We supply forest fire brigades and mountain rescue teams. They need a hexacopter emergency delivery drone that takes supplies or fire-extinguishing balls to places no vehicle can reach.

1. Volume: 100 aircraft a year.
2. Payload: 10 kg. One standard load is six extinguishing balls, 150 mm across and 1.3 kg each. The pilot drops them one at a time. If power or radio fails, none may fall.
3. Crews change the payload in the field without tools.
4. Mass ready to fly, with batteries and ball equipment but no balls: 21.3 kg.
5. Flight time: 25 minutes, hovering on no more than 3,400 W. Crews already charge 44.4 V packs, so the supply is 44.4 V.
6. The turning rotors stay within a 2.6 m circle. Packed for a pickup bed, the aircraft fits 1.1 x 1.1 x 0.9 m. One person packs and unpacks it without tools.
7. Each rotor's support takes a 200 N upward proof load at the rotor.
8. A steadied camera looks from level to straight down, and keeps its horizon in a 30 degree bank.
9. Leave a place under the nose for a lamp or loudspeaker of up to 1 kg, counted in the payload.
10. It lands on rough ground with at least 100 mm free under the payload.
11. It works in light rain, smoke and ash, from -10 to 40 °C.
12. If the radio link is lost, it flies home and lands by itself.
13. Cost: at most EUR 11,000 to build, and at most EUR 40,000 for all tooling.

The maker is a small aircraft workshop with ordinary metal, sheet and plastics equipment. Within reach are foundries, moulders, composite laminators, printing bureaus, spring makers and electronics assemblers.

## Design

## What the load does to six rotors

I expect 23.0 kg empty, so 33.0 kg with full payload. Each rotor then carries 33.0 × 9.81 / 6 = 54 N in the hover. To climb and hold in gusts I want nearly twice that: 104 N at 3,220 rpm. An arm's worst case is the 200 N proof load, 876 mm from the centre.

## Large propellers within the circle

Six propellers round a centre need about three diameters plus two tip gaps.

| Question | Chosen | Rejected | Why |
|---|---|---|---|
| Propeller | 33 inch, circle 1,752 + 838 = 2,590 mm | 30 inch | Hover power rises as 33/30, from 3,470 to 3,810 W |
| Arm tube | 7075, 40 x 1 mm | Carbon, same size | Carbon costs more, and its thin wall must first prove itself in the clamps; but the 0.6 kg it saves over six arms is still needed |
| Arm lock | Screwed sleeve round the joint | Latch on one side | The sleeve supports the joint all round |
| Ball gate | Toggle past dead centre | Servo holds the gate | The servo would need 5.6 N m and has 2 |
| Body shells | Formed sheet | Injection moulding | Two large moulds would strain the tooling budget |

The tip gap is 876 − 838 = 38 mm. The ideal hover power at 54 N a rotor is 6 × 54^1.5 / √(2 × 1.225 × 0.552) = 2,050 W. I assume 59 % overall efficiency, so the loaded hover takes 3,470 W.

A direct-drive outrunner of 100 rpm/V needs no gearbox. Torque is 1.65 N m at 50 N and 2,230 rpm, so 1.8 N m in the loaded hover and 3.4 N m at 104 N. The motor gives 3 N m continuously and 4 N m at peak. This propeller would pass that peak at 3,480 rpm, so the speed controllers are set to stop at 3,220 rpm. Two 6901 bearings carry the shaft, and a shoulder in the base takes the lift.

## Arms that fold flat and lock by hand

At the outer root clamp the proof moment is 200 N × 757 mm = 151 N m. The tube's section modulus is 1,165 mm³, giving 130 MPa, about a quarter of 7075's yield.

Each arm folds 120° sideways at a radius of 478 mm; at 440 mm the motor of so long an arm would strike the next one. A single pin at the joint's edge would stand in the sleeve's way. A short link with two pins, 15 mm off the axis, stays inside the 46.3 mm collars. Seven turns free the M48 x 1.5 sleeve, which then slides to the motor pod. Screwed home, it draws the joint faces together and bridges both collars. Folded, the rotor axes lie about 477 mm from the centre.

At the root, saddles and caps hold each tube at radii of 74 and 114 mm between two 2 mm plates, 50 mm apart.

## Balls that stay put when the power fails

Two lanes slope 8° towards the nose, so the balls roll out by gravity. A rocker holds each front ball. As its front roller lifts, its rear roller drops ahead of the second ball.

I size the gate for twice the weight of three balls, about 80 N along the lane. Round the gate shaft that makes 80 × 0.095 = 7.6 N m, or 253 N in a push rod on a 30 mm crank. On a 22 mm servo horn it would need 5.6 N m.

So two links and a spine close the force path, with the horn 4° past dead centre. The servo only has to break the toggle: 253 N × 22 mm × sin 4° = 0.4 N m, against 1 N m rated. The 5 x 9 mm rod, 314 mm long, buckles at about 670 N. A preloaded spring in its head softens the blow of a ball rolling down an empty lane.

## Legs, tray and camera

The ball rack hangs lowest, so it sets the leg height. The front hoop clears the ground by 130 mm. Splayed 20 mm struts stand on skids 660 mm apart. The tray between them carries both batteries, and square ribs on it take the payload's four thumb screws.

The camera has three direct-drive motors of 0.05 N m. Roll is the worst axis, because the pitch motor sits to one side: (40 g × 32 mm + 9 g × 40 mm) × 9.81 gives 0.016 N m.

Two 12 mm rails under the body carry the accessory plate.

## Materials and processes at 100 a year

| Pieces | Material | Process | What it asks of the shape |
|---|---|---|---|
| Arm tubes, struts, skids, rails | 7075 | Sawn; arm tubes and skids drilled | Stock sections; lead-ins turned on the outer arms |
| Centre plates, tray, rack frames | 7075 | Laser cut | Flat outlines |
| Fold fittings, links, hubs | 7075 | Turned, milled | Pin bores in one direction |
| Lock sleeves | 6061, hard anodised | Turned, fluted | Thread cut 0.15 mm oversize for the coat |
| Pods, motor bases, bells | 6061 | Milled or turned | Open pockets |
| Motor shafts | Stainless 303 | Turned | Stepped, so only the bell seat is a press fit |
| Blades | PA6-GF30 | Injection moulded | Two hands, 600 each; bronze bush in the root |
| Shells | ASA | Thermoformed | 4 to 6° draft; holes cut afterwards |
| Floor rails, gimbal arms | 5052 | Laser cut, bent | Inside radius equal to thickness |
| Rollers, sleeves | Acetal | Sawn from tube | Plain rings with 0.2 to 0.6 mm end play |
| Camera shell | PA12 | Printed | Ribs and bosses cost nothing extra |

Stators, magnet rings, speed controllers, flight controller, radio, servos and batteries are bought.

## Power and leads

Two 20 Ah packs in parallel hold 44.4 × 40 = 1,776 Wh. Packs of 16 Ah would be flat after 25 minutes of loaded hover; these still hold nearly a fifth of their charge. The budgeted 3,400 W hover draws 77 A, the loaded one 78 A, and full throttle at most 6 × 45 = 270 A. A distribution board between the plates feeds each arm through a 50 A fuse.

The arm leads run inside the tubes, past the cross pins on one side and through the joint's 22 mm bore. Loose waves hold the slack that folding takes up. No power plug fits a socket of another voltage, but the small signal plugs are all alike. Swapped motor leads could flip the aircraft, so all six share one keyed twelve-way plug at the back of the flight controller, and each motor is run singly, without blades, once that plug is wired. Two satellite receivers on masts guide the flight home.

## Building and servicing it

The lower plate goes into its shell first, then leg sockets, boards and saddles. Each rotor is pressed together and balanced on the bench. Complete arms slide in and are clamped before the upper plate closes the frame. Avionics, tray, legs, gimbal and batteries follow, then the rack, canopy and balanced propellers. Four canopy screws open the avionics. Four thumb screws and one plug release the rack. Lanes load from behind, past doors that turn aside.

## Check against the brief

| Target | Verdict |
|---|---|
| 100 a year | The chosen processes suit it; the workshop's hours for each aircraft are still to be worked out |
| 10 kg payload | Thrust met: 624 N against 324 N of weight; rack and tray mountings to be tested |
| Balls singly, held without power | To be tested; the release is worked out only from the linkage |
| Payload change without tools | Met for the ball rack; a carrier for other supplies is still to be designed |
| 21.3 kg | Missed: estimated 23.0 kg, in part the price of aluminium arms and plates. Packs of 3.8 kg instead of 3.3 kg would add another 1.0 kg. Carbon arm tubes must save 0.6 kg, once a trial shows that their 1 mm wall bears the clamps and pins; 1.1 kg more has to be found in plates, pods and rack |
| 3,400 W, 25 minutes | Missed narrowly with 10 kg: about 3,470 W, 24.6 minutes on 80 % of 1,776 Wh. With six balls, 7.8 kg: 3,130 W, 27 minutes. Empty: 2,020 W, 42 minutes. The 0.6 kg that carbon arm tubes save would bring the full load to 3,470 × (32.4 / 33.0)^1.5 = 3,380 W, or 25 minutes. All this rests on the assumed 59 %, so hover power must be measured, and the packs tried at 135 A each and at -10 °C |
| 44.4 V | Met |
| 2.6 m circle | Met: 2.59 m |
| Packed size | Met: about 1.04 x 1.03 x 0.78 m. Folded pods reach 472 + 46 = 518 mm to each side, and folded blades at most 443 + 71 = 514 mm fore and aft |
| Packing by one person without tools | No tools needed; to be tested whether one person can tighten the sleeves by hand and lift 23.0 kg |
| 200 N proof load | Aluminium tube met: 130 MPa at the clamp and, with a notch factor of 3, about 260 MPa at the inner cross pin's hole, against some 500 MPa yield; a carbon tube under the same stress, locked joint (200 N × 398 mm = 80 N m) and clamps to be tested |
| Camera | Roll met, ±35°. Straight down missed with the rack on: hoops and front balls block the view. The camera must move ahead of them, as far as its lens angle asks |
| 1 kg accessory | Rails met: 15 MPa at 2.5 g against some 500 MPa yield; plate met: 9 MPa against about 100 MPa bending strength |
| 100 mm ground clearance | Met: 130 mm; whether the legs bear a hard landing must be calculated and tried |
| Weather | To be tested, once the heat in the closed body at 40 °C is calculated; gasket and seals close the body's top and sides, but two lead grommets in its floor, the motors, the camera's vent, and the gimbal controller, servos, servo regulator and battery packs outside it are open to spray. The grommets need membranes like the battery leads' own, the motors sealed bearings and coated windings, the vent a hood, and the units outside splash-proof cases |
| Return home | To be tested |
| Cost | Not costed: parts and tooling must be priced against EUR 11,000 and EUR 40,000 before release; formed shells and bought electronics serve it, lighter cells count against it, and so would carbon arm tubes |

One more hazard remains. The battery plugs are the only isolator, so one left in keeps the rotors live. A label on the shell's rear wall, above the plugs, tells crews to pull both. The packs' own fuses are too large to guard a single rotor feed, so the 50 A fuse of each lies between its 45 A and the 60 A of its plugs.

The model below still lacks the camera's place ahead of the rack, carbon arm tubes, lighter plates, pods and rack, the spray protection, and the carrier for other supplies. They must be in before series release.

design.py (build123d, millimetres) builds the pieces and their assembly, and ends with product, the parts list, where each made piece names the folder of its shop programs. Its other words: bodies: what moves as one, the first standing still; joins: how the copies of a body hold; joints: a tree, each at 0 in the pose drawn; stops: copies that meet at the end of a range; loops: pins that close a linkage; couples: gears, screws, belts and cables; springs: their two ends; cables: drawn only; order: each copy with the way it comes from, and how far; show: about six seconds of the product at work; carries: the load of its use; yearly: how many are made in a year; spec: the ratings, loads, sizes and flows of such a product; drives: what moves each axis; tools: tool points with their payload; balances: it walks, flies, swims or balances. Part 1 of 4:

FILE: design.py
"""Six-rotor emergency aircraft with ring-folding arms, a gimbal camera and a rack for six extinguishing balls."""
import functools
import math

from build123d import *


UP, DOWN = (Align.CENTER, Align.CENTER, Align.MIN), (Align.CENTER, Align.CENTER, Align.MAX)
CUT = Mode.SUBTRACT
PITCH = {2.5: 0.45, 3: 0.5, 4: 0.7, 5: 0.8}
CLEAR = {2.5: 2.9, 3: 3.4, 4: 4.5, 5: 5.5}
PRESS = 0.02  # interference of a dowel
EDGE_BREAK = 0.3  # chamfer on the cut edges of tray and rack pieces that are too long to tumble
TUBE_STOCK = "aluminium 7075-T6"
PLATE_STOCK = "phenolic laminate"
SHELL_STOCK = "ASA"
BLADE_STOCK = "PA6-GF30"


def sin(angle):
    return math.sin(math.radians(angle))


def cos(angle):
    return math.cos(math.radians(angle))


def polar(r, angle):
    return r * cos(angle), r * sin(angle)


def pair(x, y):
    return [(x, y), (-x, y)]


def four(x, y):
    return [(x, y), (-x, y), (-x, -y), (x, -y)]


# Layout: the nose is at -y
ARM_Z, ROTOR_R = 640, 876
ARM_ANGLES = [60 * k for k in range(6)]
ARM_NAMES = ["right", "rear right", "rear left", "left", "front left", "front right"]
HUB_ANGLES = [95, -35, 42, 85, -34, 28]
SPIN = [1, -1, 1, -1, 1, -1]  # 1 is anticlockwise from above

# Body shells
NOSE, FLANK, TAIL_Y, TAIL_FACET, CORNER_R = (70, 168), (133, 100), 138, 145, 20
SHELL_WALL, TUB_H, TUB_DRAFT, TUB_R = 1.5, 54, 6, 7
HEAD_WINDOW, SOCKET_WINDOW = 8.5, 42  # the saddles' screws and the leg sockets bear on the plate, not on the shell
GASKET_T, GASKET_SQUEEZED, GASKET_W, SEAL_WASHER = 3, 2, 4, (3.2, 7, 0.5)
CANOPY_DRAFT, CANOPY_R, SHOULDER_H = 4, 8, 13
CANOPY_ROWS = [  # y, half width of the ridge and of its foot, height of the crown and of the ridge
    (-180, 56, 76, 15, 14), (-160, 60, 82, 22, 20), (-130, 65, 87, 33, 31), (-90, 68, 102, 43, 40), (-45, 72, 111, 49, 46),
    (0, 74, 112, 48, 45), (45, 76, 107, 41, 38), (85, 77, 100, 29, 27), (120, 76, 98, 18, 17), (150, 74, 98, 13, 13)]
SEAL_D, SEAL_BORE, SEAL_L, SEAL_HOLE = 44, 39, 9, 44.1
GNSS_LEAD, GNSS_HOLE, GNSS_CABLE = (32, 657), 10, 3  # y and z where a mast's lead enters the side wall; its plug passes the hole

# Centre frame
PLATE_T, PLATE_GAP, LOWER_INSET, UPPER_INSET = 2, 50, 13.5, 8
CLAMP_R, CLAMP_W, CLAMP_T, CLAMP_BOLT, CLAMP_THREAD, CLAMP_GAP, ROOT_PIN, ROOT_PIN_L = (74, 114), 59, 10, 25, 11.5, 0.4, 5, 8
CLAMP_EAR, CLAMP_PAD, DECK_BOLT = 19, 35, 12.5
POST_D, SPACER_THREAD = 8, 10
CANOPY_POSTS = pair(115, 48) + pair(115, -92)
SPACERS = CANOPY_POSTS + pair(40, -148)
LEAD_HOLE, BATTERY_HOLE = 14, 34
LEAD_HOLES = [(0, -135), (0, 66)]
SIGNAL_SLOTS, SIGNAL_SLOT = pair(44, 0), (56, 14)
DECK_HOLES = pair(100, 42)
FLOOR_Z = ARM_Z - PLATE_GAP / 2
DECK_Z = ARM_Z + PLATE_GAP / 2 + PLATE_T
BELLY_Z = FLOOR_Z - PLATE_T
TUB_Z = BELLY_Z - SHELL_WALL
CANOPY_Z = TUB_Z + TUB_H + GASKET_SQUEEZED
CANOPY_POST_L = CANOPY_Z + SHOULDER_H - SHELL_WALL - DECK_Z

# Boards and avionics
BOARD_T, BOARD_POST_L, BOARD_HOLE, BATTERY_LEAD, STANDOFF_FLATS = 2, 15, 3.2, 6.5, 5.5
PDB_FLATS, PDB_PLUG_R, PDB_PAD, PDB_LEAD_HOLE, XT60_PITCH, XT60_HOLE, XT30_PITCH = 96, 35, 7, 4.4, 7.2, 2.7, 5
PDB_HOLES = [polar(47, 30 + a) for a in ARM_ANGLES]
PDB_TAPS, TAP_R = [90, 270, 210], 29  # angles of the outlets for the two converters and the power module
PLUG_SIZE = (26, 15.6, 8.4)
FUSE, FUSE_R = (10, 5, 4), 24  # under the board, between the battery leads and each rotor's plug
CONVERTER, CONVERTER_Y = (48, 38), 103
CONVERTER_HOLES = [(20, 15), (-20, -15), (20, -15), (-20, 15)]
CONVERTER_IN, CONVERTER_OUT = (-9, -15.5), (9, 15.5)
BOARD_Z = FLOOR_Z + BOARD_POST_L
CONTROLLER, CONTROLLER_PAD = (48, 72, 16), 3
RADIO, RADIO_Y = (50, 40, 18), -102
MODULE, MODULE_AT = (36, 26, 10), (90, -52)

# Keyed plugs: width, thickness, length, and how deep they sit. Each voltage and duty has its own, which mates with no other's socket
PAYLOAD_PLUG, SUPPLY_PLUG, PHASE_PLUG = (14, 6, 14, 5), (18, 8, 16, 5), (16, 10, 11, 4)
SIGNAL, PACK_FEED, FIVE_VOLT, TWELVE_VOLT = "Signal plug", "Feed plug", "Five volt plug", "Twelve volt plug"
MOTOR_SIGNALS = "Motor signal plug"  # one for all six, so that no two motors can be swapped
SERVO_LEAD, MOTOR_LEAD, CAMERA_LEAD, COAX = "Servo plug", "Gimbal motor plug", "Camera plug", "Aerial plug"
PLUGS = {SIGNAL: (7, 4, 6, 3.5), MOTOR_SIGNALS: (17, 4, 6, 3.5), PACK_FEED: (10.2, 5.2, 14, 6), FIVE_VOLT: (13, 4.5, 8, 4), TWELVE_VOLT: (7.9, 6.5, 13, 6),  # JST GH of 4 and 12 ways, XT30, 2 mm pitch, JST VH
         SERVO_LEAD: (8, 2.8, 14, 6), MOTOR_LEAD: (10.5, 2.6, 6.5, 3.5), CAMERA_LEAD: (12, 1.8, 5.5, 3), COAX: (4, 4, 12, 3)}  # the last is round: MMCX
# Sockets: their plug, where they lie on a case, and which way they look
CONTROLLER_PORTS = {
    "motors": (MOTOR_SIGNALS, 0, CONTROLLER[1] / 2, "y"),
    **{f"{name} puck": (SIGNAL, side * CONTROLLER[0] / 2, 27, "x") for name, side in (("right", 1), ("left", -1))},
    "supply": (FIVE_VOLT, -CONTROLLER[0] / 2, -26, "x"), "hub": (SIGNAL, 12, -CONTROLLER[1] / 2, "y"), "radio": (SIGNAL, -6, -CONTROLLER[1] / 2, "y")}
RADIO_PORTS = {"supply": (TWELVE_VOLT, -RADIO[0] / 2, 0, "x"), "camera": (SIGNAL, 12, -RADIO[1] / 2, "y"), "controller": (SIGNAL, 0, RADIO[1] / 2, "y"),
               "right aerial": (COAX, 17, RADIO[1] / 2, "y"), "left aerial": (COAX, -17, RADIO[1] / 2, "y")}
MODULE_PORTS = {"battery": (PACK_FEED, MODULE[0] / 2, 0, "x"), "5 V": (FIVE_VOLT, 0, MODULE[1] / 2, "y"), "12 V": (TWELVE_VOLT, 8, -MODULE[1] / 2, "y")}
SIGNAL_HUB_PORTS = {"controller": (SIGNAL, -MODULE[0] / 2, 0, "x"), "rack": (SIGNAL, -8, -MODULE[1] / 2, "y")}
GIMBAL_BOX, GIMBAL_POSTS, REGULATOR = (40, 32, 13), four(16, 12), (30, 20, 12)
GIMBAL_PORTS = {"supply": (TWELVE_VOLT, -8, -5, "z"), "radio": (SIGNAL, 2, -5, "z"), "yaw motor": (MOTOR_LEAD, 0, -GIMBAL_BOX[1] / 2, "y"),
                "roll motor": (MOTOR_LEAD, GIMBAL_BOX[0] / 2, 0, "x"), "pitch motor": (MOTOR_LEAD, -GIMBAL_BOX[0] / 2, 0, "x"), "camera": (CAMERA_LEAD, 0, GIMBAL_BOX[1] / 2, "y")}
REGULATOR_PORTS, PAYLOAD_PORT = {"right servo": (SERVO_LEAD, 8, 0, "z"), "left servo": (SERVO_LEAD, -8, 0, "z")}, (0, REGULATOR[1] / 2, "y")

# Arms
TUBE_D, TUBE_WALL, ROOT_R = 40, 1, 66
FOLD_R, HINGE_SIDE, HINGE_BACK, HINGE_PIN, HINGE_PIN_L, FOLD_HALF = 478, 15, 8, 5, 30, 60
SPRING_PIN = (3.3, HINGE_PIN + 2 * PRESS)  # ISO 8750 as fitted: its spring brakes the link, so that a folded arm stays folded
COLLAR_D, INNER_COLLAR_L, OUTER_COLLAR_L = 46.3, 32, 17
LOCK_D, LOCK_PITCH, LOCK_FROM, LOCK_RELIEF = 48, 1.5, 16, (45.8, 2.5)  # M48 x 1.5 on the inner fitting
LOCK_ALLOWANCE = 0.15  # the sleeve's thread is cut so much oversize, and is class 6H with its hard coat on
PLUG_D, PLUG_L, PLUG_WALL, LEAD_BORE, LEAD_BORE_L = TUBE_D - 2 * TUBE_WALL - 0.2, 45, 1.4, 22, 15
LEAD_CHAMFER, O_RING, O_GROOVE = 1, (39.5, 2), (43.3, 2.6)  # the ring in the sleeve's lip seals it and brakes it on the tube
LEAD_IN_L, LEAD_IN_ANGLE, LEAD_IN_R = 1.8, 15, (0.2, 2)  # on both ends of the outer tube, under sleeve and clamp: the greased ring rides up it as the sleeve goes on
CROSS_PIN, CROSS_PIN_AT = 3, 28  # from the tube's end
LOOM_D, LOOM_SIDE, LOOM_FOLD = 10, 8, 3  # the leads' braid, and how far aside it lies at the cross pins and at the fold
WAVE_H, WAVE_L, WAVES_FROM = 13, 60, (160, 573)  # the leads' slack
LINK_T, LINK_R, LINK_BACK, LINK_SLOT = 12, 5, 7, 12.1
LINK_NOSE = LINK_R - 0.2  # the link's noses run clear of the slots' floors
SLEEVE_D, SLEEVE_END_D, SLEEVE_L, SLEEVE_BORE, SLEEVE_TAPER, SLEEVE_PARKED = 52, 50, 50, 46.4, 5, 150
SLEEVE_THREAD, SLEEVE_RELIEF, LIP_BORE, LIP_L = 11, (48.3, 2.5), TUBE_D + 0.3, 6
FLUTES, FLUTE_D, FLUTE_DEPTH = 16, 10, 0.8
O_RING_AT = SLEEVE_L - LIP_L / 2
INNER_TUBE_END, OUTER_TUBE_START = FOLD_R - INNER_COLLAR_L, FOLD_R + OUTER_COLLAR_L
CROSS_PIN_R = (INNER_TUBE_END - CROSS_PIN_AT, OUTER_TUBE_START + CROSS_PIN_AT)
SLEEVE_R = OUTER_TUBE_START + LIP_L - SLEEVE_L
INNER_TUBE_L = INNER_TUBE_END - ROOT_R

# Motor pod: x from the motor's axis, the tube lies towards -x
POD_D, POD_H, POD_CHAMFER, POD_ROOM_D, POD_FLOOR, POD_BLEND = 91, 17, 3, 86, 2, 8
SADDLE_R, SADDLE_END, SADDLE_SEAT, SADDLE_SHOULDER, SADDLE_W, SADDLE_FLANGE, SADDLE_BLEND = 23, 88, 48, 46, 60, 7, 6.5
CAP_SCREWS = [(-x, s * 25.5) for x in (81, 67) for s in (1, -1)]
CAP_GAP, CAP_SEAT_D, CAP_SEAT_Z, CAP_PEG_X, POD_NOTCH = 0.5, 6, 5, -60, (26, 14)
MOTOR_SCREWS, MOTOR_SEAT, POD_BOSS_R = [polar(38, 45 + 90 * k) for k in range(4)], (7.5, 4), 6
ESC, ESC_SCREWS = (54, 40, 11), [(0, 14), (0, -14)]
SUPPLY_PORT, PHASE_PORT = (-ESC[0] / 2, 0, "x"), (17, -5, "z")
AIR_INLETS, AIR_INLET_D = [(x, s * 31) for x in (-13, 0, 13) for s in (1, -1)], 10  # in the floor beside the controller; they drain it too
OUTER_TUBE_L = ROTOR_R - SADDLE_SEAT - OUTER_TUBE_START
SLEEVE_TRAVEL = ROTOR_R - SADDLE_END - SLEEVE_R - SLEEVE_L

# Motor: z from the pod's top
MOTOR_D, BASE_H, BASE_SPIGOT, BASE_RECESS_D, BASE_WEB = 90, 8, 1.5, 66, 3
RIM_RELIEF = 0.3  # the base stands on the pod's four screw bosses alone, and its shoulder clears the pod's rim
STATOR_D, STATOR_BORE, STATOR_Z, STATOR_H, SLOTS, MAGNETS, COIL_END = 82, 30, 13, 20, 36, 42, 3.5
BEARING = (12, 24, 6)  # 6901
BEARING_Z, BEARING_LIP, CLIP_D, CLIP_T = (8, 28), 1.5, 25.2, 1.2  # groove for DIN 472 24
WINDOW_R, WINDOW_D = 25, 12  # five let the air up to the windings, and the one towards the tube takes the leads
BASE_WINDOWS = [polar(WINDOW_R, 60 * k) for k in range(6)]
RING_Z, RING_BORE, BELL_Z, BELL_RIM, BELL_TOP, BELL_FLAT_D, BELL_BOSS = 10, 86.4, 37.5, 42.5, 46, 42, (17.95, 6)  # the shaft swells the boss to 18
RING_SEAM = 0.8
FAN_SLOTS, FAN_SLOT_W, FAN_R = 12, 12, 30  # the vanes between them throw the air out under the closed cap
BELL_FLOOR, SHAFT_SEAT, SHAFT_PRESS, SHAFT_HEAD, SHAFT_THREAD, SPACER_D, SPACER_FLANGE = 40.5, 15, 0.05, (17, 2.5), 11, 15, (20, 3)
SHAFT_END = BEARING_Z[0] + 0.3  # short of the washer, so that the screw clamps inner rings and spacer against the shaft's shoulder

# Propeller: z from the top of the bell
PROP_D, PIVOT_X = 838, 38  # 33 inch
HUB_W, HUB_DISC_T, HUB_SEAT, HUB_POST, HUB_BLEND = 20, 4, 11, (13, 24), 4
HUB_BORE, HUB_SCREWS, BAR_SCREWS, BAR_THREAD = 18.05, four(8, 14.5), pair(18.5, 0), 8
WASHER_T, ROOT_T, ROOT_D, BAR_T, BAR_WAIST, BAR_SLOT = 2, 6, 27, 3, 16, (11, 5)
PIVOT_D, PIVOT_L, PIVOT_THREAD, PIVOT_HEAD, PIVOT_UNDERCUT = 6, 16, (5, 9.5), (10, 4.5), (3.9, 2)  # shoulder screw ISO 7379
BLADE_BUSH = (PIVOT_D + 0.05, 10, ROOT_T - 0.2)  # spreads the pull of 1.4 kN over the eye
NUT_POCKET = (13, 8.2, 3.1)  # keys the lock nut that sets the friction of a blade
HUB_H = HUB_SEAT + 2 * WASHER_T + ROOT_T
NUT_SEAT = HUB_H + BAR_T - PIVOT_L - PIVOT_UNDERCUT[1]  # where the screw's full thread begins
BLADE_Z = BELL_TOP + HUB_SEAT + WASHER_T + ROOT_T / 2
BLADE_ROWS = [  # distance from the pivot, width ahead of the axis and behind it, thickness, angle
    (0, 11.5, 11.5, 5.7, 0), (6, 11.5, 11.5, 5.7, 0), (12, 11.5, 11.5, 5.7, 0), (25, 12, 13, 5.7, 6), (38, 13.5, 19, 5.6, 16), (52, 16, 28, 5.2, 22),
    (68, 18, 35, 4.8, 23), (90, 20, 38, 4.4, 20), (120, 20, 36, 4.2, 17), (178, 19, 32, 3.8, 13),
    (249, 17, 27, 3.2, 10), (319, 13, 21, 2.6, 8), (360, 10, 16, 2.2, 7), (374, 8, 14, 2, 6.5),
    (PROP_D / 2 - PIVOT_X, 4, 10, 1.6, 6.5)]
BLADE_STOWED, BLADE_SWING = 93, 102  # at the end of its swing the blade's neck meets the hub's post
BLADE_EDGE = 0.8  # blunt edges

# Landing gear: a leg's z runs up its strut from the middle of the skid
SKID_X, SKID_Z, SKID_L, SPLAY, STRUT_Y, LEG_D, LEG_WALL, SKID_WALL = 330, 18, 680, 21, 70, 20, 1, 1.5
FOOT_D, FOOT_NECK_D, FOOT_BORE, FOOT_L, FOOT_END = 2 * SKID_Z, 24, 19.4, 45, 5  # the tees stand 4.5 clear of the ground, and the skids give about 3 under full load
BARREL_D, STRUT_BORE, SLIT, SLIT_RUN, SAW_D, SAW_REACH = 24, LEG_D + 0.1, 1.2, 19, 40, 8  # a thin barrel with a long slit, which one screw draws on to the strut
BAND_D, BAND_L, PINCH_X, PINCH_SEAT, PINCH_BLEND = 38, 12, 15.5, 5, 3  # the screw's two ears are milled from a turned band
TEE_D, TEE_FLOOR, TEE_NECK, TEE_L, SKID_BORE = 27, 12, 15, 54, 20.1
SOCKET_FLANGE_D, SOCKET_FLANGE, SOCKET_L, SOCKET_BORE = 38, 16, 54, 12
SOCKET_SCREWS, SOCKET_THREAD = four(9.5, 9.5), 7.5
LEG_L = (BELLY_Z - SKID_Z) / cos(SPLAY)
SOCKET_X = SKID_X - LEG_L * sin(SPLAY)
STRUT_L = math.floor(LEG_L - SOCKET_FLANGE - TEE_FLOOR)
SOCKET_FLOOR = LEG_L - TEE_FLOOR - STRUT_L
AERIAL, AERIAL_AT, AERIAL_CLIP, AERIAL_OFF = (8, 120), 370, 10, 42  # a plastic arm holds it a quarter wave off the conducting strut

# Tray, batteries and rails
TRAY, TRAY_T, TRAY_Z, TONGUE_W, TONGUE_END = (316, 296), 2, 431, 72, 236
RING_D, RING_H, EAR_W, EAR_END, EAR_X = 26, 12, 12, 26, 20.5
TRAY_BAR, TRAY_BAR_THREAD, TRAY_SCREW_Y = 10, 10, (-45, 0, 45)
RING_AT = (TRAY_Z - TRAY_BAR / 2 - SKID_Z + EAR_X * sin(SPLAY)) / cos(SPLAY)
TRAY_BAR_X = SKID_X - RING_AT * sin(SPLAY) - EAR_X * cos(SPLAY)
TRAY_TOP = TRAY_Z + TRAY_T
RIB, RIB_WALL, RIB_L, RIB_SCREW_Y = 10, 1.5, 286, 30  # square tubes carry the rack's hangers to the tray bars
BATTERY, BATTERY_X, STRAP, STRAP_Y = (106, 244, 96), 67, (20, 1.5), 38
BATTERY_PLUG_SIZE, BATTERY_PLUG_IN, BATTERY_PLUG_DROP = (22, 26, 12), 8, 22
BATTERY_KEY, BATTERY_POLES = 4, 10  # plug and socket are chamfered on their -x side, which is the minus pole on both packs
RAIL_D, RAIL_WALL, RAIL_X, RAIL_ENDS = 12, 1, 72, (-243, 48)
RAIL_CLAMP, RAIL_DROP, RAIL_SCREW_X, RAIL_HANGERS = (26, 20, 10), 12, 9.3, (-126, 38)
RAIL_Z = TUB_Z - RAIL_DROP
SHELF, SHELF_T, SHELF_Y, SHELF_SLOT, SHELF_SLOT_Y = (172, 100), 2.5, -197, (26, 12), -222
SHELF_CLAMPS = (-235, -190)
TRAY_POSTS = pair(RAIL_X - RAIL_SCREW_X, RAIL_HANGERS[0])
TRAY_POST_L, POST_STUD_L, POST_FLATS = TUB_Z - RAIL_CLAMP[1] - TRAY_TOP, 16, (7, 8)  # a steel stud at the top and spanner flats at the foot

# GNSS masts; their feet do not fold
MAST_X, MAST_RING_D, MAST_RING_W, MAST_SEAT, MAST_EAR, MAST_PINCH = 153, 45, 12, 31, 30, 25.5
MAST_BASE, MAST_STUD, MAST_ROD, MAST_SOCKET, PUCK, PUCK_Z = (11, 24), 5, 6, 14, (62, 14), 768
MAST_ROD_Z = ARM_Z + MAST_SEAT + MAST_BASE[1] - MAST_SOCKET
STUD_L, STUD_RELIEF, TIE, TIE_Z = 7, 1.5, (2.5, 0.8, 18), 728  # cable tie: width, thickness and tail

# Rack: y runs aft along the lanes from the front hoops, z from the lanes' axes
RACK_AT, RACK_SLOPE, RACK_L, FRAME_T = (-235, 220), 8, 470, 4
BALL_D, LANE_X, HOOP_BORE, HOOP_D, LUG_R = 150, 78, 154, 161, 4.5
ROD_D, ROD_THREAD, UPPER_ROD, LOWER_ROD = 6, 9, (64, 57), (58, -54)
RODS = [(lane + x, z) for lane in (LANE_X, -LANE_X) for x, z in pair(*UPPER_ROD) + pair(*LOWER_ROD)]
FLOOR_W, FLOOR_T, FLOOR_SIDE, FLOOR_END, FLOOR_TAB, FLOOR_RELIEF, FLOOR_SCREW = 34, 1.2, 10, 16, 28, 5, (8, -86)
GATE_Y, GATE_Z, GATE_W, CHEEK_T, CRANK, GATE_BAR_THREAD = 85, 95, 42, 2, 30, 8
GATE_SHAFT_D, SHAFT_SLEEVE_BORE, SHAFT_SLEEVE_D = 8, 8.2, 10
ROLLER_D, ROLLER_BORE, END_PLAY = 9, ROD_D + 0.2, 0.2  # the balls meet rollers, so that no bar can wedge on them
STOP_Z, BACK_BAR_W = 55, 14
STOP_BAR = (-math.sqrt((BALL_D / 2 + ROLLER_D / 2 + 0.03) ** 2 - STOP_Z ** 2), STOP_Z - GATE_Z)
GATE_BARS = [STOP_BAR, (54, -8), (0, CRANK)]  # holds the first ball; drops into the gap ahead of the second as the row rolls on; takes the push rod
DOOR_W, DOOR_T, DOOR_L, DOOR_TAIL, DOOR_SPACER, DOOR_SWING = 14, 3, 105, 15, (4.3, 12, 2), 90  # hangs behind a lane, and turns aside for loading
DOOR_STOP = DOOR_W / 2 + 3.5  # inwards and downwards from the door's pivot to a screw's head, which stops it both ways
DOOR_STOPS = pair(LANE_X - DOOR_STOP, GATE_Z - DOOR_STOP)
CRADLE_Y, CRADLE_BORE, CRADLE_BEAM, CRADLE_LUG = (115, 371), 153, 10, 13  # beside the hangers, under the floor rails
CRADLE_KNEE = [(110, -BALL_D / 2 - FLOOR_SIDE - CRADLE_BEAM), (143, -62), (155, -20)]
HANGER_Y, HANGER_W, HANGER_T, HANGER_TAIL, HANGER_BORE, HANGER_THREAD = 136, 10, 8, 10, 6.05, 11
HANGER_X = LANE_X + UPPER_ROD[0]
SERVO, SERVO_HOLES, SERVO_SHAFT, SERVO_TAB, SERVO_Y, SERVO_Z = (40, 20, 37), four(24, 5), 10, (54.5, 2.5), 420, 103  # standard servo
HORN_Z, HORN_T, HORN_W, HORN_R, HORN_L, HORN_SWING = 12, 3, 8, 22, 26, 70  # shut, the horn points along the lane, 4 degrees past dead centre
BRACKET, BRACKET_T, BRACKET_SCREWS, CLINCH_HOLE = (104, 78, 32), 1.5, pair(26, GATE_Z - SERVO_Z), 4.2
# Each gate is locked by a flat toggle: push rod, two links and a spine from the gate shaft to the links' pivot. The servo only turns it.
PUSH_T, PUSH_W, PUSH_EYE, RUNNING = 5, 9, 8, 0.05
TOGGLE_T, TOGGLE_W, TOGGLE_PIN, TOGGLE_SCREW, PIN_SLEEVE = 4, 16, (5, 12), 3.1, (3.2, 5, 6)
SPINE_NOSE, SPINE_W, SPINE_BEND_W, SPINE_PAD, SPINE_TAIL, SPINE_THREAD = 9, 8, 12, 3, (10, 14), 7
SPINE_RUN, SPINE_DIP, SPINE_SCREW_Z = [(0, 2), (235, 1)], (266, -9.5), 114  # from the gate shaft: over the rear roller, then under the rod's head
# A preloaded spring in the rod's head takes the blow of a ball that rolls down to the gate: 105 to 275 N over 4 mm, 0.76 J. Then the shoe's tongue bears solidly.
BUFFER_WIRE, BUFFER_D, BUFFER_COILS, BUFFER_FREE, BUFFER_L, BUFFER_TRAVEL = 2.2, 12, 6, 27.5, 25, 4
SHOE_BACK, SHOE_FRONT, SHOE_TONGUE, SHOE_PLAY, HEAD_WALL = 6, 9, 5, 0.3, 3.5  # from the horn's pin
HEAD_H = BUFFER_D + SHOE_PLAY + 2 * HEAD_WALL
PUSH_X = BRACKET[0] / 2 + HORN_Z + HORN_T + TOGGLE_T + PIN_SLEEVE[2] / 2
TOGGLE_PIVOT, CRANK_PIN = Vector(0, SERVO_Y, SERVO_Z), Vector(0, GATE_Y, GATE_Z + CRANK)
HORN_PIN = TOGGLE_PIVOT - Vector(0, HORN_R, 0)
PUSH_L, PUSH_WAY = (HORN_PIN - CRANK_PIN).length, (HORN_PIN - CRANK_PIN).normalized()

# Gimbal: measured from the middle of the camera
CAMERA_AT, CAMERA_D, CAMERA_WALL, CAMERA_FLAT, LENS_D = (0, -205, 370), 58, 2, 25, 32
CAMERA_MODULE, CAMERA_SCREWS = (22, 26, 22), [(8, 17), (8, -17)]
CAMERA_PORT = Plane(origin=(-CAMERA_MODULE[0] / 2, 0, 0), x_dir=(0, 0, 1), z_dir=(-1, 0, 0))  # faces the pitch motor's shaft
DRIVE_D, DRIVE_H, DRIVE_BASE, DRIVE_BORE, DRIVE_FOOT, DRIVE_HEAD = 32, 14, 4.5, 7, pair(11, 0), pair(8, 0)
DRIVE_PORT = Plane(origin=(0, DRIVE_D / 2 - 1.5, DRIVE_BASE / 2), x_dir=(1, 0, 0), z_dir=(0, 1, 0))  # in a flat on the stator's rim
SHEET_T, ROLL_ARM_Y, GIMBAL_PLATE, DAMPERS, DAMPER_H, DAMPER_NECK, YAW_HOLE = 2, 36, (66, 56), four(26, 21), 8, 6, 38
GIMBAL_PLATE_Z = TRAY_TOP + DAMPER_H
GIMBAL_BOX_Z = GIMBAL_PLATE_Z + SHEET_T + BOARD_POST_L
YAW_TOP = GIMBAL_PLATE_Z - DRIVE_H - CAMERA_AT[2]
YAW_BACK = ROLL_ARM_Y + SHEET_T + DRIVE_H
PITCH_BACK = CAMERA_FLAT + DRIVE_H


def on_rack(y, z):
    """Where a point of the rack's side view lies in the aircraft: y and z."""
    return RACK_AT[0] + y * cos(RACK_SLOPE) - z * sin(RACK_SLOPE), RACK_AT[1] + y * sin(RACK_SLOPE) + z * cos(RACK_SLOPE)


def rod_height(y):
    """Height of the upper lane rods at the aircraft's y."""
    y0, z0 = on_rack(0, UPPER_ROD[1])
    return z0 + (y - y0) * sin(RACK_SLOPE) / cos(RACK_SLOPE)


GATE_IN_HANGER = (on_rack(GATE_Y, GATE_Z)[0] + HANGER_Y, on_rack(GATE_Y, GATE_Z)[1] - rod_height(-HANGER_Y))


# Features that many pieces share
def turned(profile, mode=Mode.ADD):
    """Revolves an outline of (radius, z) about Z."""
    with BuildSketch(Plane.XZ) as section:
        Polygon(*profile, align=None)
    revolve(section.sketch, Axis.Z, mode=mode)


def facing(origin, out):
    return Plane(origin=origin, z_dir=out)


def drilled(origin, out, d, depth):
    """A hole from a point of a face whose outward direction is out."""
    with Locations(facing(origin, out)):
        Cylinder(d / 2, depth, align=DOWN, mode=CUT)


def tapped(origin, out, d, depth):
    """A blind thread; its core hole goes three pitches deeper."""
    drilled(origin, out, d, depth)
    drilled(origin, out, d - PITCH[d], depth + 3 * PITCH[d])


def holes(points, d):
    with Locations(*points):
        Circle(d / 2, mode=CUT)


def corners(sketch, keep):
    return [v for v in sketch.vertices() if keep(v.X, v.Y)]


def tube(d, wall, length):
    turned([(d / 2 - wall, 0), (d / 2, 0), (d / 2, length), (d / 2 - wall, length)])


def port(case, x, y, way):
    """The place of a socket on a case of that size; its z looks out of the face."""
    out = {"x": (math.copysign(1, x), 0, 0), "y": (0, math.copysign(1, y), 0), "z": (0, 0, 1)}[way]
    return Plane(origin=(x, y, case[2] if way == "z" else case[2] / 2), x_dir=(0, 1, 0) if way == "x" else (1, 0, 0), z_dir=out)


def keyed(plane, plug, less=0):
    with BuildSketch(plane) as section:
        if plug == PLUGS[COAX]:
            Circle((plug[0] - less) / 2)
        else:
            Rectangle(plug[0] - less, plug[1] - less)
            chamfer(section.vertices().group_by(Axis.X)[0].sort_by(Axis.Y)[0], plug[1] / 3)
    return section.sketch


def socket(plane, plug):
    extrude(keyed(plane, plug, 2 * PRESS), plug[3], dir=-plane.z_dir, mode=CUT)


# Body shells
def body_plan(inset):
    (a, b), (c, d) = NOSE, FLANK
    with BuildSketch() as plan:
        half = [(a, -b), (c, -d), (c, (TAIL_FACET - c * cos(60)) / sin(60)), ((TAIL_FACET - TAIL_Y * sin(60)) / cos(60), TAIL_Y)]
        Polygon(*half, *[(-x, y) for x, y in reversed(half)], align=None)
        fillet(plan.vertices(), CORNER_R)
        if inset:
            offset(amount=-inset)
    return plan.sketch


SLANT = math.degrees(math.atan2(FLANK[0] - NOSE[0], NOSE[1] - FLANK[1]))  # where a corner facet looks, from +x
SEAL_MITRE = ARM_ANGLES[1] - SLANT
WALL_INSET = (TUB_Z + TUB_H - ARM_Z) * sin(TUB_DRAFT) / cos(TUB_DRAFT) + SHELL_WALL / 2
GNSS_X = FLANK[0] - (TUB_Z + TUB_H - GNSS_LEAD[1]) * sin(TUB_DRAFT) / cos(TUB_DRAFT)
GNSS_PORTS = [(Vector(side * GNSS_X, *GNSS_LEAD), Vector(side * cos(TUB_DRAFT), 0, -sin(TUB_DRAFT))) for side in (1, -1)]  # place on the wall, and its normal
WARNING, WARNING_AT = (70, 24, 0.8), Vector(0, TAIL_Y - (TUB_Z + TUB_H - ARM_Z) * sin(TUB_DRAFT) / cos(TUB_DRAFT), ARM_Z)  # on the rear wall, above the battery plugs
NOSE_FACET = NOSE[0] * cos(SLANT) + NOSE[1] * sin(SLANT)
WALL_R = [r - WALL_INSET for r in (FLANK[0], TAIL_FACET, TAIL_FACET, FLANK[0])] + 2 * [(NOSE_FACET - WALL_INSET) / cos(SEAL_MITRE)]
CLAMP_BOLTS, DECK_BOLTS = [[(r * cos(a) - s * sin(a), r * sin(a) + s * cos(a)) for a in ARM_ANGLES for r in CLAMP_R for s in (side, -side)] for side in (CLAMP_BOLT, DECK_BOLT)]
SOCKET_BOLTS = [(x + u, y + v) for x, y in four(SOCKET_X, STRUT_Y) for u, v in SOCKET_SCREWS]
RAIL_BOLTS = [(x + u, y) for y in RAIL_HANGERS for x in (RAIL_X, -RAIL_X) for u in (RAIL_SCREW_X, -RAIL_SCREW_X)]
BOARD_POSTS = PDB_HOLES + [(x, y + s * CONVERTER_Y) for s in (1, -1) for x, y in CONVERTER_HOLES]
SHARED_HOLES = {CLEAR[3]: SPACERS + RAIL_BOLTS + BOARD_POSTS, LEAD_HOLE: LEAD_HOLES, BATTERY_HOLE: [(0, 0)]}
FLOOR_HOLES = SHARED_HOLES | {CLEAR[4]: CLAMP_BOLTS + SOCKET_BOLTS}
SHELL_HOLES = SHARED_HOLES | {HEAD_WINDOW: CLAMP_BOLTS, SOCKET_WINDOW: four(SOCKET_X + SHELL_WALL / 2 * sin(SPLAY), STRUT_Y)}
DECK_PLATE_HOLES = {CLEAR[3]: SPACERS, CLEAR[4]: DECK_BOLTS, GNSS_HOLE: DECK_HOLES, LEAD_HOLE: LEAD_HOLES}


@functools.cache
def tub_form():
    with BuildPart() as form:
        extrude(body_plan(0).moved(Pos(0, 0, TUB_H)), -TUB_H, taper=TUB_DRAFT)
        fillet(form.faces().sort_by(Axis.Z)[0].edges(), TUB_R)
    return form.part


def make_lower_shell():
    with BuildPart() as shell:
        add(tub_form())
        offset(amount=-SHELL_WALL, openings=shell.faces().sort_by(Axis.Z)[-1])
        for r, angle in zip(WALL_R, ARM_ANGLES):
            drilled((*polar(r + 20, angle), ARM_Z - TUB_Z), (*polar(1, angle), 0), SEAL_HOLE, 40)
        for where, out in GNSS_PORTS:
            drilled(where + out - Vector(0, 0, TUB_Z), out, GNSS_HOLE, 6)
        for d, points in SHELL_HOLES.items():
            with Locations(*points):
                Cylinder(d / 2, 2 * SHELL_WALL, align=UP, mode=CUT)
    return shell.part


def canopy_section(y, ridge, foot, crown, ridge_h):
    flank, rise, wide = foot - ridge, ridge_h - SHOULDER_H, FLANK[0] + 17
    half = [*[(x, SHOULDER_H) for x in (wide, foot + 8, foot + 4, foot - 2)], (ridge + 0.5 * flank, SHOULDER_H + 0.2 * rise),
            (ridge + 0.18 * flank, SHOULDER_H + 0.72 * rise), (ridge + 0.04 * flank, ridge_h), (ridge - 6, (7 * ridge_h + crown) / 8), (ridge / 2, crown)]
    poles = [(x, y, z) for x, z in half] + [(-x, y, z) for x, z in reversed(half)]
    top = Edge.make_bspline(poles, [0] * 3 + list(range(len(poles) - 2)) + [len(poles) - 3] * 3, 3)
    return Face(Wire([top, *Wire.make_polygon([poles[-1], (-wide, y, -10), (wide, y, -10), poles[0]], close=False).edges()]))


@functools.cache
def canopy_form():
    with BuildPart() as form:
        extrude(body_plan(0), 70, taper=CANOPY_DRAFT)
        loft([canopy_section(*row) for row in CANOPY_ROWS], mode=Mode.INTERSECT)
        fillet(form.faces().sort_by(Axis.Z)[-1].edges(), CANOPY_R)
    return form.part


def make_canopy():
    with BuildPart() as canopy:
        add(canopy_form())
        offset(amount=-SHELL_WALL, openings=canopy.faces().sort_by(Axis.Z)[0])
        with Locations(*CANOPY_POSTS):
            Cylinder(CLEAR[3] / 2, 2 * SHOULDER_H, align=UP, mode=CUT)
    return canopy.part


def make_warning_label():
    with BuildPart() as label:
        Box(*WARNING, align=UP)
    return label.part


def make_canopy_gasket():
    with BuildPart() as gasket:
        extrude(body_plan(0), GASKET_T)
        extrude(body_plan(GASKET_W), GASKET_T, mode=CUT)
    return gasket.part


def arm_seal(mitre):
    with BuildPart() as seal:
        Cylinder(SEAL_D / 2, 4 * SEAL_L)
        Cylinder(SEAL_BORE / 2, 4 * SEAL_L, mode=CUT)
        Box(2 * SEAL_D, 2 * SEAL_D, SEAL_L * cos(mitre), rotation=(0, -mitre, 0), mode=Mode.INTERSECT)
    return seal.part


def make_arm_seal():
    return arm_seal(0)


def make_front_seal():
    return arm_seal(SEAL_MITRE)


# Centre frame
def make_lower_plate():
    with BuildPart() as plate:
        with BuildSketch():
            add(body_plan(LOWER_INSET))
            for d, points in FLOOR_HOLES.items():
                holes(points, d)
        extrude(amount=PLATE_T)
    return plate.part


def make_upper_plate():
    with BuildPart() as plate:
        with BuildSketch():
            add(body_plan(UPPER_INSET))
            for d, points in DECK_PLATE_HOLES.items():
                holes(points, d)
            with Locations(*SIGNAL_SLOTS):
                SlotOverall(*SIGNAL_SLOT, rotation=90, mode=CUT)
        extrude(amount=PLATE_T)
    return plate.part


def make_root_saddle():
    top = PLATE_GAP / 2
    with BuildPart() as saddle:
        with BuildSketch():
            with Locations((0, (top + CLAMP_GAP) / 2)):
                RectangleRounded(CLAMP_W, top - CLAMP_GAP, 1)
            Circle(TUBE_D / 2, mode=CUT)
        extrude(amount=CLAMP_T / 2, both=True)
        for x in (CLAMP_BOLT, -CLAMP_BOLT):
            tapped((x, top, 0), (0, 1, 0), 4, CLAMP_THREAD)
            tapped((x, CLAMP_GAP, 0), (0, -1, 0), 4, CLAMP_THREAD)
    return saddle.part


def make_root_cap():
    top = PLATE_GAP / 2
    with BuildPart() as cap:
        with BuildSketch() as plan:
            with Locations((0, CLAMP_GAP)):
                RectangleRounded(CLAMP_W, CLAMP_EAR - CLAMP_GAP, 1, align=(Align.CENTER, Align.MIN))
                Rectangle(CLAMP_PAD, top - CLAMP_GAP, align=(Align.CENTER, Align.MIN))
            fillet(corners(plan, lambda x, y: abs(abs(x) - CLAMP_PAD / 2) < 0.01 and CLAMP_GAP + 1 < y < top - 1), 3.5)
            Circle(TUBE_D / 2, mode=CUT)
        extrude(amount=CLAMP_T / 2, both=True)
        for d, points in ((ROOT_PIN - PRESS, [(0, top)]), (CLEAR[4], pair(CLAMP_BOLT, top)), (4, pair(DECK_BOLT, top))):
            for x, y in points:
                drilled((x, y, 0), (0, 1, 0), d, top)
    return cap.part


def round_bar(d, length, depth):
    """A bar that is tapped at both ends."""
    with BuildPart() as bar:
        Cylinder(d / 2, length, align=UP)
        chamfer(bar.edges().filter_by(GeomType.CIRCLE), 0.3)
        tapped((0, 0, 0), (0, 0, -1), 3, depth)
        tapped((0, 0, length), (0, 0, 1), 3, depth)
    return bar.part


def make_spacer():
    return round_bar(POST_D, PLATE_GAP, SPACER_THREAD)


def make_distribution_board():
    with BuildPart() as board:
        with BuildSketch():
            RegularPolygon(PDB_FLATS / 2, 6, major_radius=False, rotation=30)
            holes(PDB_HOLES, BOARD_HOLE)
            holes(four(PDB_PAD, PDB_PAD), PDB_LEAD_HOLE)
            with PolarLocations(PDB_PLUG_R, 6):
                holes([(0, XT60_PITCH / 2), (0, -XT60_PITCH / 2)], XT60_HOLE)
        extrude(amount=BOARD_T)
    return board.part


def converter_board():
    with BuildPart() as board:
        with BuildSketch():
            Rectangle(*CONVERTER)
            holes(CONVERTER_HOLES, BOARD_HOLE)
        extrude(amount=BOARD_T)
    return board.part


def make_camera_converter():
    return converter_board()


def make_rack_converter():
    return converter_board()


def make_motor_plug():  # XT60PW socket with its plug
    with BuildPart() as plug:
        Box(*PLUG_SIZE, align=(Align.MIN, Align.CENTER, Align.MIN))
        chamfer(plug.edges().filter_by(Axis.X).group_by(Axis.Y)[0], 2.5)
    return plug.part


def make_rotor_fuse():
    with BuildPart() as fuse:
        Box(*FUSE, align=DOWN)
    return fuse.part


def make_standoff(length, stud=0):
    with BuildPart() as standoff:
        with BuildSketch():
            RegularPolygon(STANDOFF_FLATS / 2, 6, major_radius=False)
        extrude(amount=length)
        if stud:
            Cylinder(1.5, stud, align=DOWN)
        drilled((0, 0, length), (0, 0, 1), 3, 7 if stud else length)
    return standoff.part


def make_plug(size):
    with BuildPart() as plug:
        extrude(keyed(Plane.XY.offset(-size[3]), size), size[2], dir=(0, 0, 1))
    return plug.part


def make_case(size, ports, fan=0):
    """The case of a bought electronic unit, with its sockets."""
    with BuildPart() as case:
        Box(*size, align=UP)
        fillet(case.edges().filter_by(Axis.Z), 3)
        chamfer(case.faces().sort_by(Axis.Z)[-1].edges(), 0.8)
        for plug, *place in ports.values():
            socket(port(size, *place), PLUGS[plug])
        if fan:
            drilled((0, 0, size[2]), (0, 0, 1), fan, 5)
            with Locations((0, 0, size[2] - 5)):
                Cylinder(fan / 5, 4.5, align=UP)
                with PolarLocations(fan / 3.2, 7):
                    Box(fan / 3.2, 1, 4, align=UP)
    return case.part


def make_controller_pad():
    with BuildPart() as pad:
        Box(CONTROLLER[0] - 8, CONTROLLER[1] - 8, CONTROLLER_PAD, align=UP)
    return pad.part


def make_grommet(d, grip, bore=None):
    r, way = d / 2, (bore or d - 3) / 2
    with BuildPart() as grommet:
        turned([(way, -1), (r + 1.5, -1), (r + 1.5, 0), (r, 0), (r, grip), (r + 1.5, grip), (r + 1.5, grip + 1), (way, grip + 1)])
    return grommet.part


def make_slot_edging():
    length, width = SIGNAL_SLOT
    with BuildPart() as edging:
        for z, high, more in ((-1, 1, 3), (0, PLATE_T, 0), (PLATE_T, 1, 3)):
            with BuildSketch(Plane.XY.offset(z)):
                SlotOverall(length + more, width + more, rotation=90)
                SlotOverall(length - 3, width - 3, rotation=90, mode=CUT)
            extrude(amount=high)
    return edging.part


def make_battery_grommet():
    """Its membrane grips the four battery leads, so that a pull on a plug stays off the solder."""
    grip = FLOOR_Z - TUB_Z
    with BuildPart() as grommet:
        add(make_grommet(BATTERY_HOLE, grip))
        with BuildSketch():
            Circle(BATTERY_HOLE / 2 - 1)
            holes(four(PDB_PAD, PDB_PAD), BATTERY_LEAD)
        extrude(amount=grip)
    return grommet.part


# Arms
def make_inner_tube():
    """One short peg clocks it, at its inner end where it carries no bending."""
    with BuildPart() as arm:
        tube(TUBE_D, TUBE_WALL, INNER_TUBE_L)
        drilled((-TUBE_D / 2, 0, CLAMP_R[0] - ROOT_R), (-1, 0, 0), ROOT_PIN + 0.1, 3)
        drilled((TUBE_D / 2, 0, INNER_TUBE_L - CROSS_PIN_AT), (1, 0, 0), CROSS_PIN, TUBE_D)
    return arm.part


def tube_lead_in(end, way):
    """From an end of the outer tube, which is narrower than the O-ring's bore, up to its full diameter. way: 1 if the tube lies above that end."""
    r = TUBE_D / 2
    return [(r - LEAD_IN_L * sin(LEAD_IN_ANGLE) / cos(LEAD_IN_ANGLE), end), (r, end + way * LEAD_IN_L)]


def make_outer_tube():
    bore, inner, outer = TUBE_D / 2 - TUBE_WALL, tube_lead_in(0, 1), tube_lead_in(OUTER_TUBE_L, -1)
    with BuildPart() as arm:
        with BuildSketch(Plane.XZ) as wall:
            Polygon((bore, 0), *inner, *outer[::-1], (bore, OUTER_TUBE_L), align=None)
            for corner, radius in zip(inner + outer, 2 * LEAD_IN_R):
                fillet(corners(wall, lambda x, y: math.dist((x, y), corner) < 0.01), radius)
        revolve(axis=Axis.Z)
        drilled((TUBE_D / 2, 0, CROSS_PIN_AT), (1, 0, 0), CROSS_PIN, TUBE_D)
        drilled((-TUBE_D / 2, 0, OUTER_TUBE_L + SADDLE_SEAT + CAP_PEG_X), (-1, 0, 0), 3.2, 3)
    return arm.part


def collar_length(threaded):
    return INNER_COLLAR_L if threaded else OUTER_COLLAR_L


def fitting_profile(threaded):
    """Outside and bore of a fold fitting, each from the joint face to the end of the plug."""
    length, collar, plug, lock, neck = collar_length(threaded), COLLAR_D / 2, PLUG_D / 2, LOCK_D / 2, LOCK_RELIEF[0] / 2
    end, relief = length + PLUG_L, LOCK_FROM - LOCK_RELIEF[1]
    shoulder = [(collar, length - 0.3), (collar - 0.3, length)]
    screw = [(collar, relief), (neck, relief), (neck, LOCK_FROM), (lock - 0.7, LOCK_FROM), (lock, LOCK_FROM + 0.7), (lock, length - 1), (lock - 1, length)]
    outside = [(collar - 0.5, 0), (collar, 0.5), *(screw if threaded else shoulder), (plug, length), (plug, end - 0.6), (plug - 0.6, end)]
    way, wall = LEAD_BORE / 2, plug - PLUG_WALL
    bore = [(way + LEAD_CHAMFER, 0), (way, LEAD_CHAMFER), (way, LEAD_BORE_L - LEAD_CHAMFER), (way + LEAD_CHAMFER, LEAD_BORE_L), (wall, LEAD_BORE_L), (wall, end)]
    return outside, bore


def fold_fitting(threaded):
    outside, bore = fitting_profile(threaded)
    with BuildPart() as fitting:
        turned(outside + bore[::-1])
        with Locations((0, COLLAR_D / 2, 0)):
            Box(LINK_SLOT, COLLAR_D, HINGE_BACK + LINK_R, align=UP, mode=CUT)
        with BuildSketch(Plane.YZ):  # the nose rolls round the hinge pin
            with Locations((HINGE_SIDE, 0)):
                Rectangle(2 * HINGE_BACK, HINGE_BACK, align=(Align.MIN, Align.MIN))
            with Locations((HINGE_SIDE, HINGE_BACK)):
                Circle(HINGE_BACK, mode=CUT)
        extrude(amount=COLLAR_D / 2, both=True, mode=CUT)
        drilled((COLLAR_D / 2, HINGE_SIDE, HINGE_BACK), (1, 0, 0), HINGE_PIN, COLLAR_D)
        drilled((COLLAR_D / 2, 0, collar_length(threaded) + CROSS_PIN_AT), (1, 0, 0), CROSS_PIN - PRESS, COLLAR_D)
    return fitting.part


def make_inner_fitting():
    return fold_fitting(True)


def make_outer_fitting():
    return fold_fitting(False)

def make_fold_link():
    """The heels of the slanted shoulders land on the floors of the fittings' slots when the arm is folded."""
    heel = (LINK_R - LINK_BACK * sin(FOLD_HALF)) / cos(FOLD_HALF)  # from the pin
    slant = math.degrees(math.atan2(LINK_BACK, heel) - math.acos(LINK_NOSE / math.hypot(heel, LINK_BACK)))
    touch, back = (HINGE_BACK + LINK_NOSE * cos(slant), LINK_NOSE * sin(slant)), (HINGE_BACK + heel, LINK_BACK)
    with BuildPart() as link:
        with BuildSketch():
            with BuildLine():
                Polyline(touch, back, (-back[0], back[1]), (-touch[0], touch[1]))
                Line((-HINGE_BACK, -LINK_NOSE), (HINGE_BACK, -LINK_NOSE))
                for s in (1, -1):
                    ThreePointArc((s * touch[0], touch[1]), (s * (HINGE_BACK + LINK_NOSE), 0), (s * HINGE_BACK, -LINK_NOSE))
            make_face()
            holes(pair(HINGE_BACK, 0), HINGE_PIN)
        extrude(amount=LINK_T / 2, both=True)
    return link.part


def sleeve_profile():
    """A union nut: it screws on to the inner fitting, and its lip draws the outer fitting's collar after it until the joint faces are clamped."""
    r, end, pilot, lock, lip, shoulder = SLEEVE_D / 2, SLEEVE_END_D / 2, SLEEVE_BORE / 2, LOCK_D / 2, LIP_BORE / 2, SLEEVE_L - LIP_L
    outside = [(end, 0), (r, SLEEVE_TAPER), (r, SLEEVE_L - SLEEVE_TAPER), (end - 0.5, SLEEVE_L)]
    return outside, [(lock, 0), (lock, SLEEVE_THREAD), (pilot, SLEEVE_THREAD), (pilot, shoulder), (lip + 0.3, shoulder), (lip, shoulder + 0.3), (lip, SLEEVE_L)]


def make_lock_sleeve():
    outside, bore = sleeve_profile()
    with BuildPart() as sleeve:
        turned(outside + bore[::-1])
        for (d, width), z in ((SLEEVE_RELIEF, SLEEVE_THREAD), (O_GROOVE, O_RING_AT - O_GROOVE[1] / 2)):
            with Locations((0, 0, z)):
                Cylinder(d / 2, width, align=UP, mode=CUT)
        with PolarLocations(SLEEVE_D / 2 + FLUTE_D / 2 - FLUTE_DEPTH, FLUTES):
            Cylinder(FLUTE_D / 2, SLEEVE_L, align=UP, mode=CUT)
    return sleeve.part


# Motor pod
def saddle_section(side):
    """End view of the tube clamp: across, and up (1) or down (-1) from the tube's axis."""
    with BuildSketch() as section:
        Circle(SADDLE_R)
        Rectangle(SADDLE_W, 2 * SADDLE_FLANGE)
        fillet(corners(section, lambda x, y: abs(abs(y) - SADDLE_FLANGE) < 0.01 and abs(x) < SADDLE_R), SADDLE_BLEND)
        with Locations((0, CAP_GAP if side > 0 else 0)):
            Rectangle(2 * SADDLE_W, SADDLE_W, align=(Align.CENTER, Align.MIN if side > 0 else Align.MAX), mode=Mode.INTERSECT)
    return section.sketch


def pod_plan():
    with BuildSketch() as plan:
        Circle(POD_D / 2)
        Rectangle(SADDLE_END, SADDLE_W, align=(Align.MAX, Align.CENTER))
        fillet(corners(plan, lambda x, y: -SADDLE_SEAT < x < 0), POD_BLEND)
    return plan.sketch


def pod_room():
    with BuildSketch() as room:
        Circle(POD_ROOM_D / 2)
        holes(MOTOR_SCREWS, 2 * POD_BOSS_R)
        fillet(corners(room, lambda x, y: abs(y) > 1 and abs(math.hypot(x, y) - POD_ROOM_D / 2) < 0.01), 5.5)
    return room.sketch


def make_pod():
    end = Plane.YZ.offset(-SADDLE_END)
    with BuildPart() as pod:
        extrude(pod_plan(), -POD_H)
        chamfer(pod.faces().sort_by(Axis.Z)[0].edges().sort_by(Axis.X)[1:], POD_CHAMFER)
        split(bisect_by=Plane.YZ.offset(-SADDLE_SHOULDER))
        with BuildSketch(end):
            add(saddle_section(-1))
        extrude(amount=SADDLE_END - SADDLE_SHOULDER)
        drilled(end.origin, (-1, 0, 0), TUBE_D, SADDLE_END - SADDLE_SEAT)
        extrude(pod_room(), POD_FLOOR - POD_H, mode=CUT)
        drilled((0, 0, 0), (0, 0, 1), POD_ROOM_D, BASE_SPIGOT)
        with Locations((-SADDLE_SHOULDER, 0)):
            Box(20, *POD_NOTCH, align=DOWN, mode=CUT)
        for x, y in MOTOR_SCREWS:
            drilled((x, y, -POD_H), (0, 0, -1), CLEAR[4], POD_H)
            drilled((x, y, -POD_H), (0, 0, -1), *MOTOR_SEAT)
        for x, y in ESC_SCREWS:
            drilled((x, y, -POD_H), (0, 0, -1), CLEAR[3], POD_FLOOR)
        for x, y in AIR_INLETS:
            drilled((x, y, -POD_H), (0, 0, -1), AIR_INLET_D, POD_FLOOR)
        for x, y in CAP_SCREWS:
            drilled((x, y, 0), (0, 0, 1), 3, POD_H)
    return pod.part


def make_pod_cap():
    end = Plane.YZ.offset(-SADDLE_END)
    with BuildPart() as cap:
        with BuildSketch(end):
            add(saddle_section(1))
        extrude(amount=SADDLE_END - SADDLE_SHOULDER)
        drilled(end.origin, (-1, 0, 0), TUBE_D, SADDLE_END - SADDLE_SEAT)
        for x, y in CAP_SCREWS:
            drilled((x, y, SADDLE_R), (0, 0, 1), CLEAR[3], SADDLE_R)
            drilled((x, y, SADDLE_R), (0, 0, 1), CAP_SEAT_D, SADDLE_R - CAP_SEAT_Z)
        drilled((CAP_PEG_X, 0, SADDLE_R), (0, 0, 1), 3, 4)
    return cap.part


def make_speed_controller():
    with BuildPart() as esc:
        Box(*ESC, align=UP)
        fillet(esc.edges().filter_by(Axis.Z), 8)
        for x, y in ESC_SCREWS:
            drilled((x, y, 0), (0, 0, -1), 3, 6)
        socket(port(ESC, *SUPPLY_PORT), SUPPLY_PLUG)
        socket(port(ESC, *PHASE_PORT), PHASE_PLUG)
    return esc.part


# Motor
def base_profile():
    top, seat, spigot, boss = BEARING_Z[1] + BEARING[2], BEARING[1] / 2, POD_ROOM_D / 2 - 0.05, STATOR_BORE / 2 - 0.02
    web, clip = BASE_H - BASE_WEB, BEARING_Z[0] - CLIP_T - 0.1
    outside = [(spigot - 0.4, -BASE_SPIGOT), (spigot, 0.4 - BASE_SPIGOT), (spigot, RIM_RELIEF), (POD_D / 2, RIM_RELIEF), (POD_D / 2, BASE_H - 1.5), (POD_D / 2 - 1.5, BASE_H),
               (boss + 2, BASE_H), (boss + 2, STATOR_Z), (boss, STATOR_Z), (boss, top + BEARING_LIP - 0.5), (boss - 0.5, top + BEARING_LIP)]
    bore = [(BASE_RECESS_D / 2, -BASE_SPIGOT), (BASE_RECESS_D / 2, web), (seat + 0.4, web), (seat, web + 0.4), (seat, clip), (CLIP_D / 2, clip),
            (CLIP_D / 2, BEARING_Z[0]), (seat, BEARING_Z[0]), (seat, top), (seat - 1.5, top), (seat - 1.5, top + BEARING_LIP)]
    return outside, bore


def make_motor_base():
    outside, bore = base_profile()
    with BuildPart() as base:
        turned(outside + bore[::-1])
        for x, y in MOTOR_SCREWS:
            drilled((x, y, BASE_H), (0, 0, 1), 4, BASE_H + BASE_SPIGOT)
        for x, y in BASE_WINDOWS:
            drilled((x, y, BASE_H), (0, 0, 1), WINDOW_D, BASE_WEB)
    return base.part


def make_stator():
    r = STATOR_D / 2
    with BuildPart() as stator:
        with BuildSketch(Plane.XY.offset(STATOR_Z)):
            Circle(r - 12)
            Circle(r - 15, mode=CUT)
            Circle(STATOR_BORE / 2 + 2)
            with PolarLocations((STATOR_BORE / 2 + r - 13) / 2, 6):
                Rectangle(r - 14 - STATOR_BORE / 2, 3)
            with PolarLocations(r - 7, SLOTS):
                Rectangle(12, 2.6)
            with PolarLocations(r - 0.7, SLOTS):
                Rectangle(1.2, 5.4)
            Circle(STATOR_BORE / 2, mode=CUT)
        extrude(amount=STATOR_H)
        with Locations((0, 0, STATOR_Z + STATOR_H / 2)), PolarLocations(r - 6.5, SLOTS):
            Box(9, 4.8, STATOR_H + 2 * COIL_END)
    return stator.part


def make_magnet_ring():
    with BuildPart() as ring:
        turned([(RING_BORE / 2, RING_Z), (MOTOR_D / 2, RING_Z), (MOTOR_D / 2, BELL_Z - RING_SEAM), (MOTOR_D / 2 - RING_SEAM, BELL_Z), (RING_BORE / 2, BELL_Z)])
        with Locations((0, 0, STATOR_Z)), PolarLocations(STATOR_D / 2 + 1.5, MAGNETS):
            Box(2, 5.2, STATOR_H, align=UP)
    return ring.part


def bell_profile():
    r, spigot, boss, top, bore = MOTOR_D / 2, RING_BORE / 2 - 0.03, BELL_BOSS[0] / 2, BELL_TOP + BELL_BOSS[1], (SHAFT_SEAT - SHAFT_PRESS) / 2
    skirt = BELL_Z - 3.5
    outside = [(spigot - 0.4, skirt), (spigot, skirt + 0.4), (spigot, BELL_Z), (r, BELL_Z), (r, BELL_RIM - 1), (r - 2, BELL_RIM + 0.5),
               (BELL_FLAT_D / 2, BELL_TOP), (boss, BELL_TOP), (boss, top - 0.5), (boss - 0.5, top)]
    return outside, [(spigot - 1.7, skirt), (spigot - 1.7, BELL_Z), (FAN_R, BELL_Z), (FAN_R, BELL_FLOOR), (bore, BELL_FLOOR), (bore, top)]


def make_bell():
    outside, bore = bell_profile()
    with BuildPart() as bell:
        turned(outside + bore[::-1])
        with Locations((0, 0, BELL_FLOOR)), PolarLocations(MOTOR_D / 2 - 8, FAN_SLOTS):
            Box(24, FAN_SLOT_W, BELL_FLOOR, align=DOWN, mode=CUT)
        for x, y in HUB_SCREWS:
            drilled((x, y, BELL_TOP), (0, 0, 1), 3, BELL_TOP - BELL_FLOOR)
    return bell.part


def shaft_profile():
    """The journal passes freely through the bell; only the larger seat behind it is pressed in."""
    r, fit, head, shoulder, neck = BEARING[0] / 2, SHAFT_SEAT / 2, SHAFT_HEAD[0] / 2, BEARING_Z[1] + BEARING[2], BELL_TOP + BELL_BOSS[1]
    return [(r - 1, SHAFT_END), (r, SHAFT_END + 1), (r, shoulder), (fit - 0.3, shoulder), (fit, shoulder + 0.8), (fit, neck),
            (head, neck), (head, neck + SHAFT_HEAD[1] - 0.5), (head - 0.5, neck + SHAFT_HEAD[1])]


def make_motor_shaft():
    profile = shaft_profile()
    with BuildPart() as shaft:
        turned([(0, profile[0][1]), *profile, (0, profile[-1][1])])
        tapped((0, 0, SHAFT_END), (0, 0, -1), 5, SHAFT_THREAD)
    return shaft.part


def make_ring(bore, d, length, edge=0):
    with BuildPart() as ring:
        tube(d, (d - bore) / 2, length)
        if edge:
            chamfer(ring.edges().filter_by(GeomType.CIRCLE), edge)
    return ring.part


BEARING_SPACER = (21, BEARING[1] - 0.1, BEARING_Z[1] - BEARING_Z[0] - BEARING[2], 0.3)
SHAFT_SPACER = (BEARING[0] + 0.1, SPACER_D, BEARING_SPACER[2], 0.3)


def make_bearing_spacer():
    return make_ring(*BEARING_SPACER)


def make_shaft_spacer():
    """Its flange centres it in the outer spacer until the shaft arrives."""
    with BuildPart() as spacer:
        add(make_ring(*SHAFT_SPACER))
        with Locations((0, 0, (SHAFT_SPACER[2] - SPACER_FLANGE[1]) / 2)):
            add(make_ring(SPACER_D - 1, *SPACER_FLANGE))
    return spacer.part


def make_circlip():
    with BuildPart() as clip:
        tube(CLIP_D, 2.2, CLIP_T)
        Box(CLIP_D, 4, CLIP_T, align=(Align.MIN, Align.CENTER, Align.MIN), mode=CUT)
    return clip.part


# Propeller
def hub_plan():
    with BuildSketch() as plan:
        SlotCenterToCenter(2 * PIVOT_X, HUB_W)
        Circle(BELL_FLAT_D / 2)
        fillet(corners(plan, lambda x, y: abs(x) < HUB_POST[1] and abs(y) > 1), HUB_BLEND)
    return plan.sketch
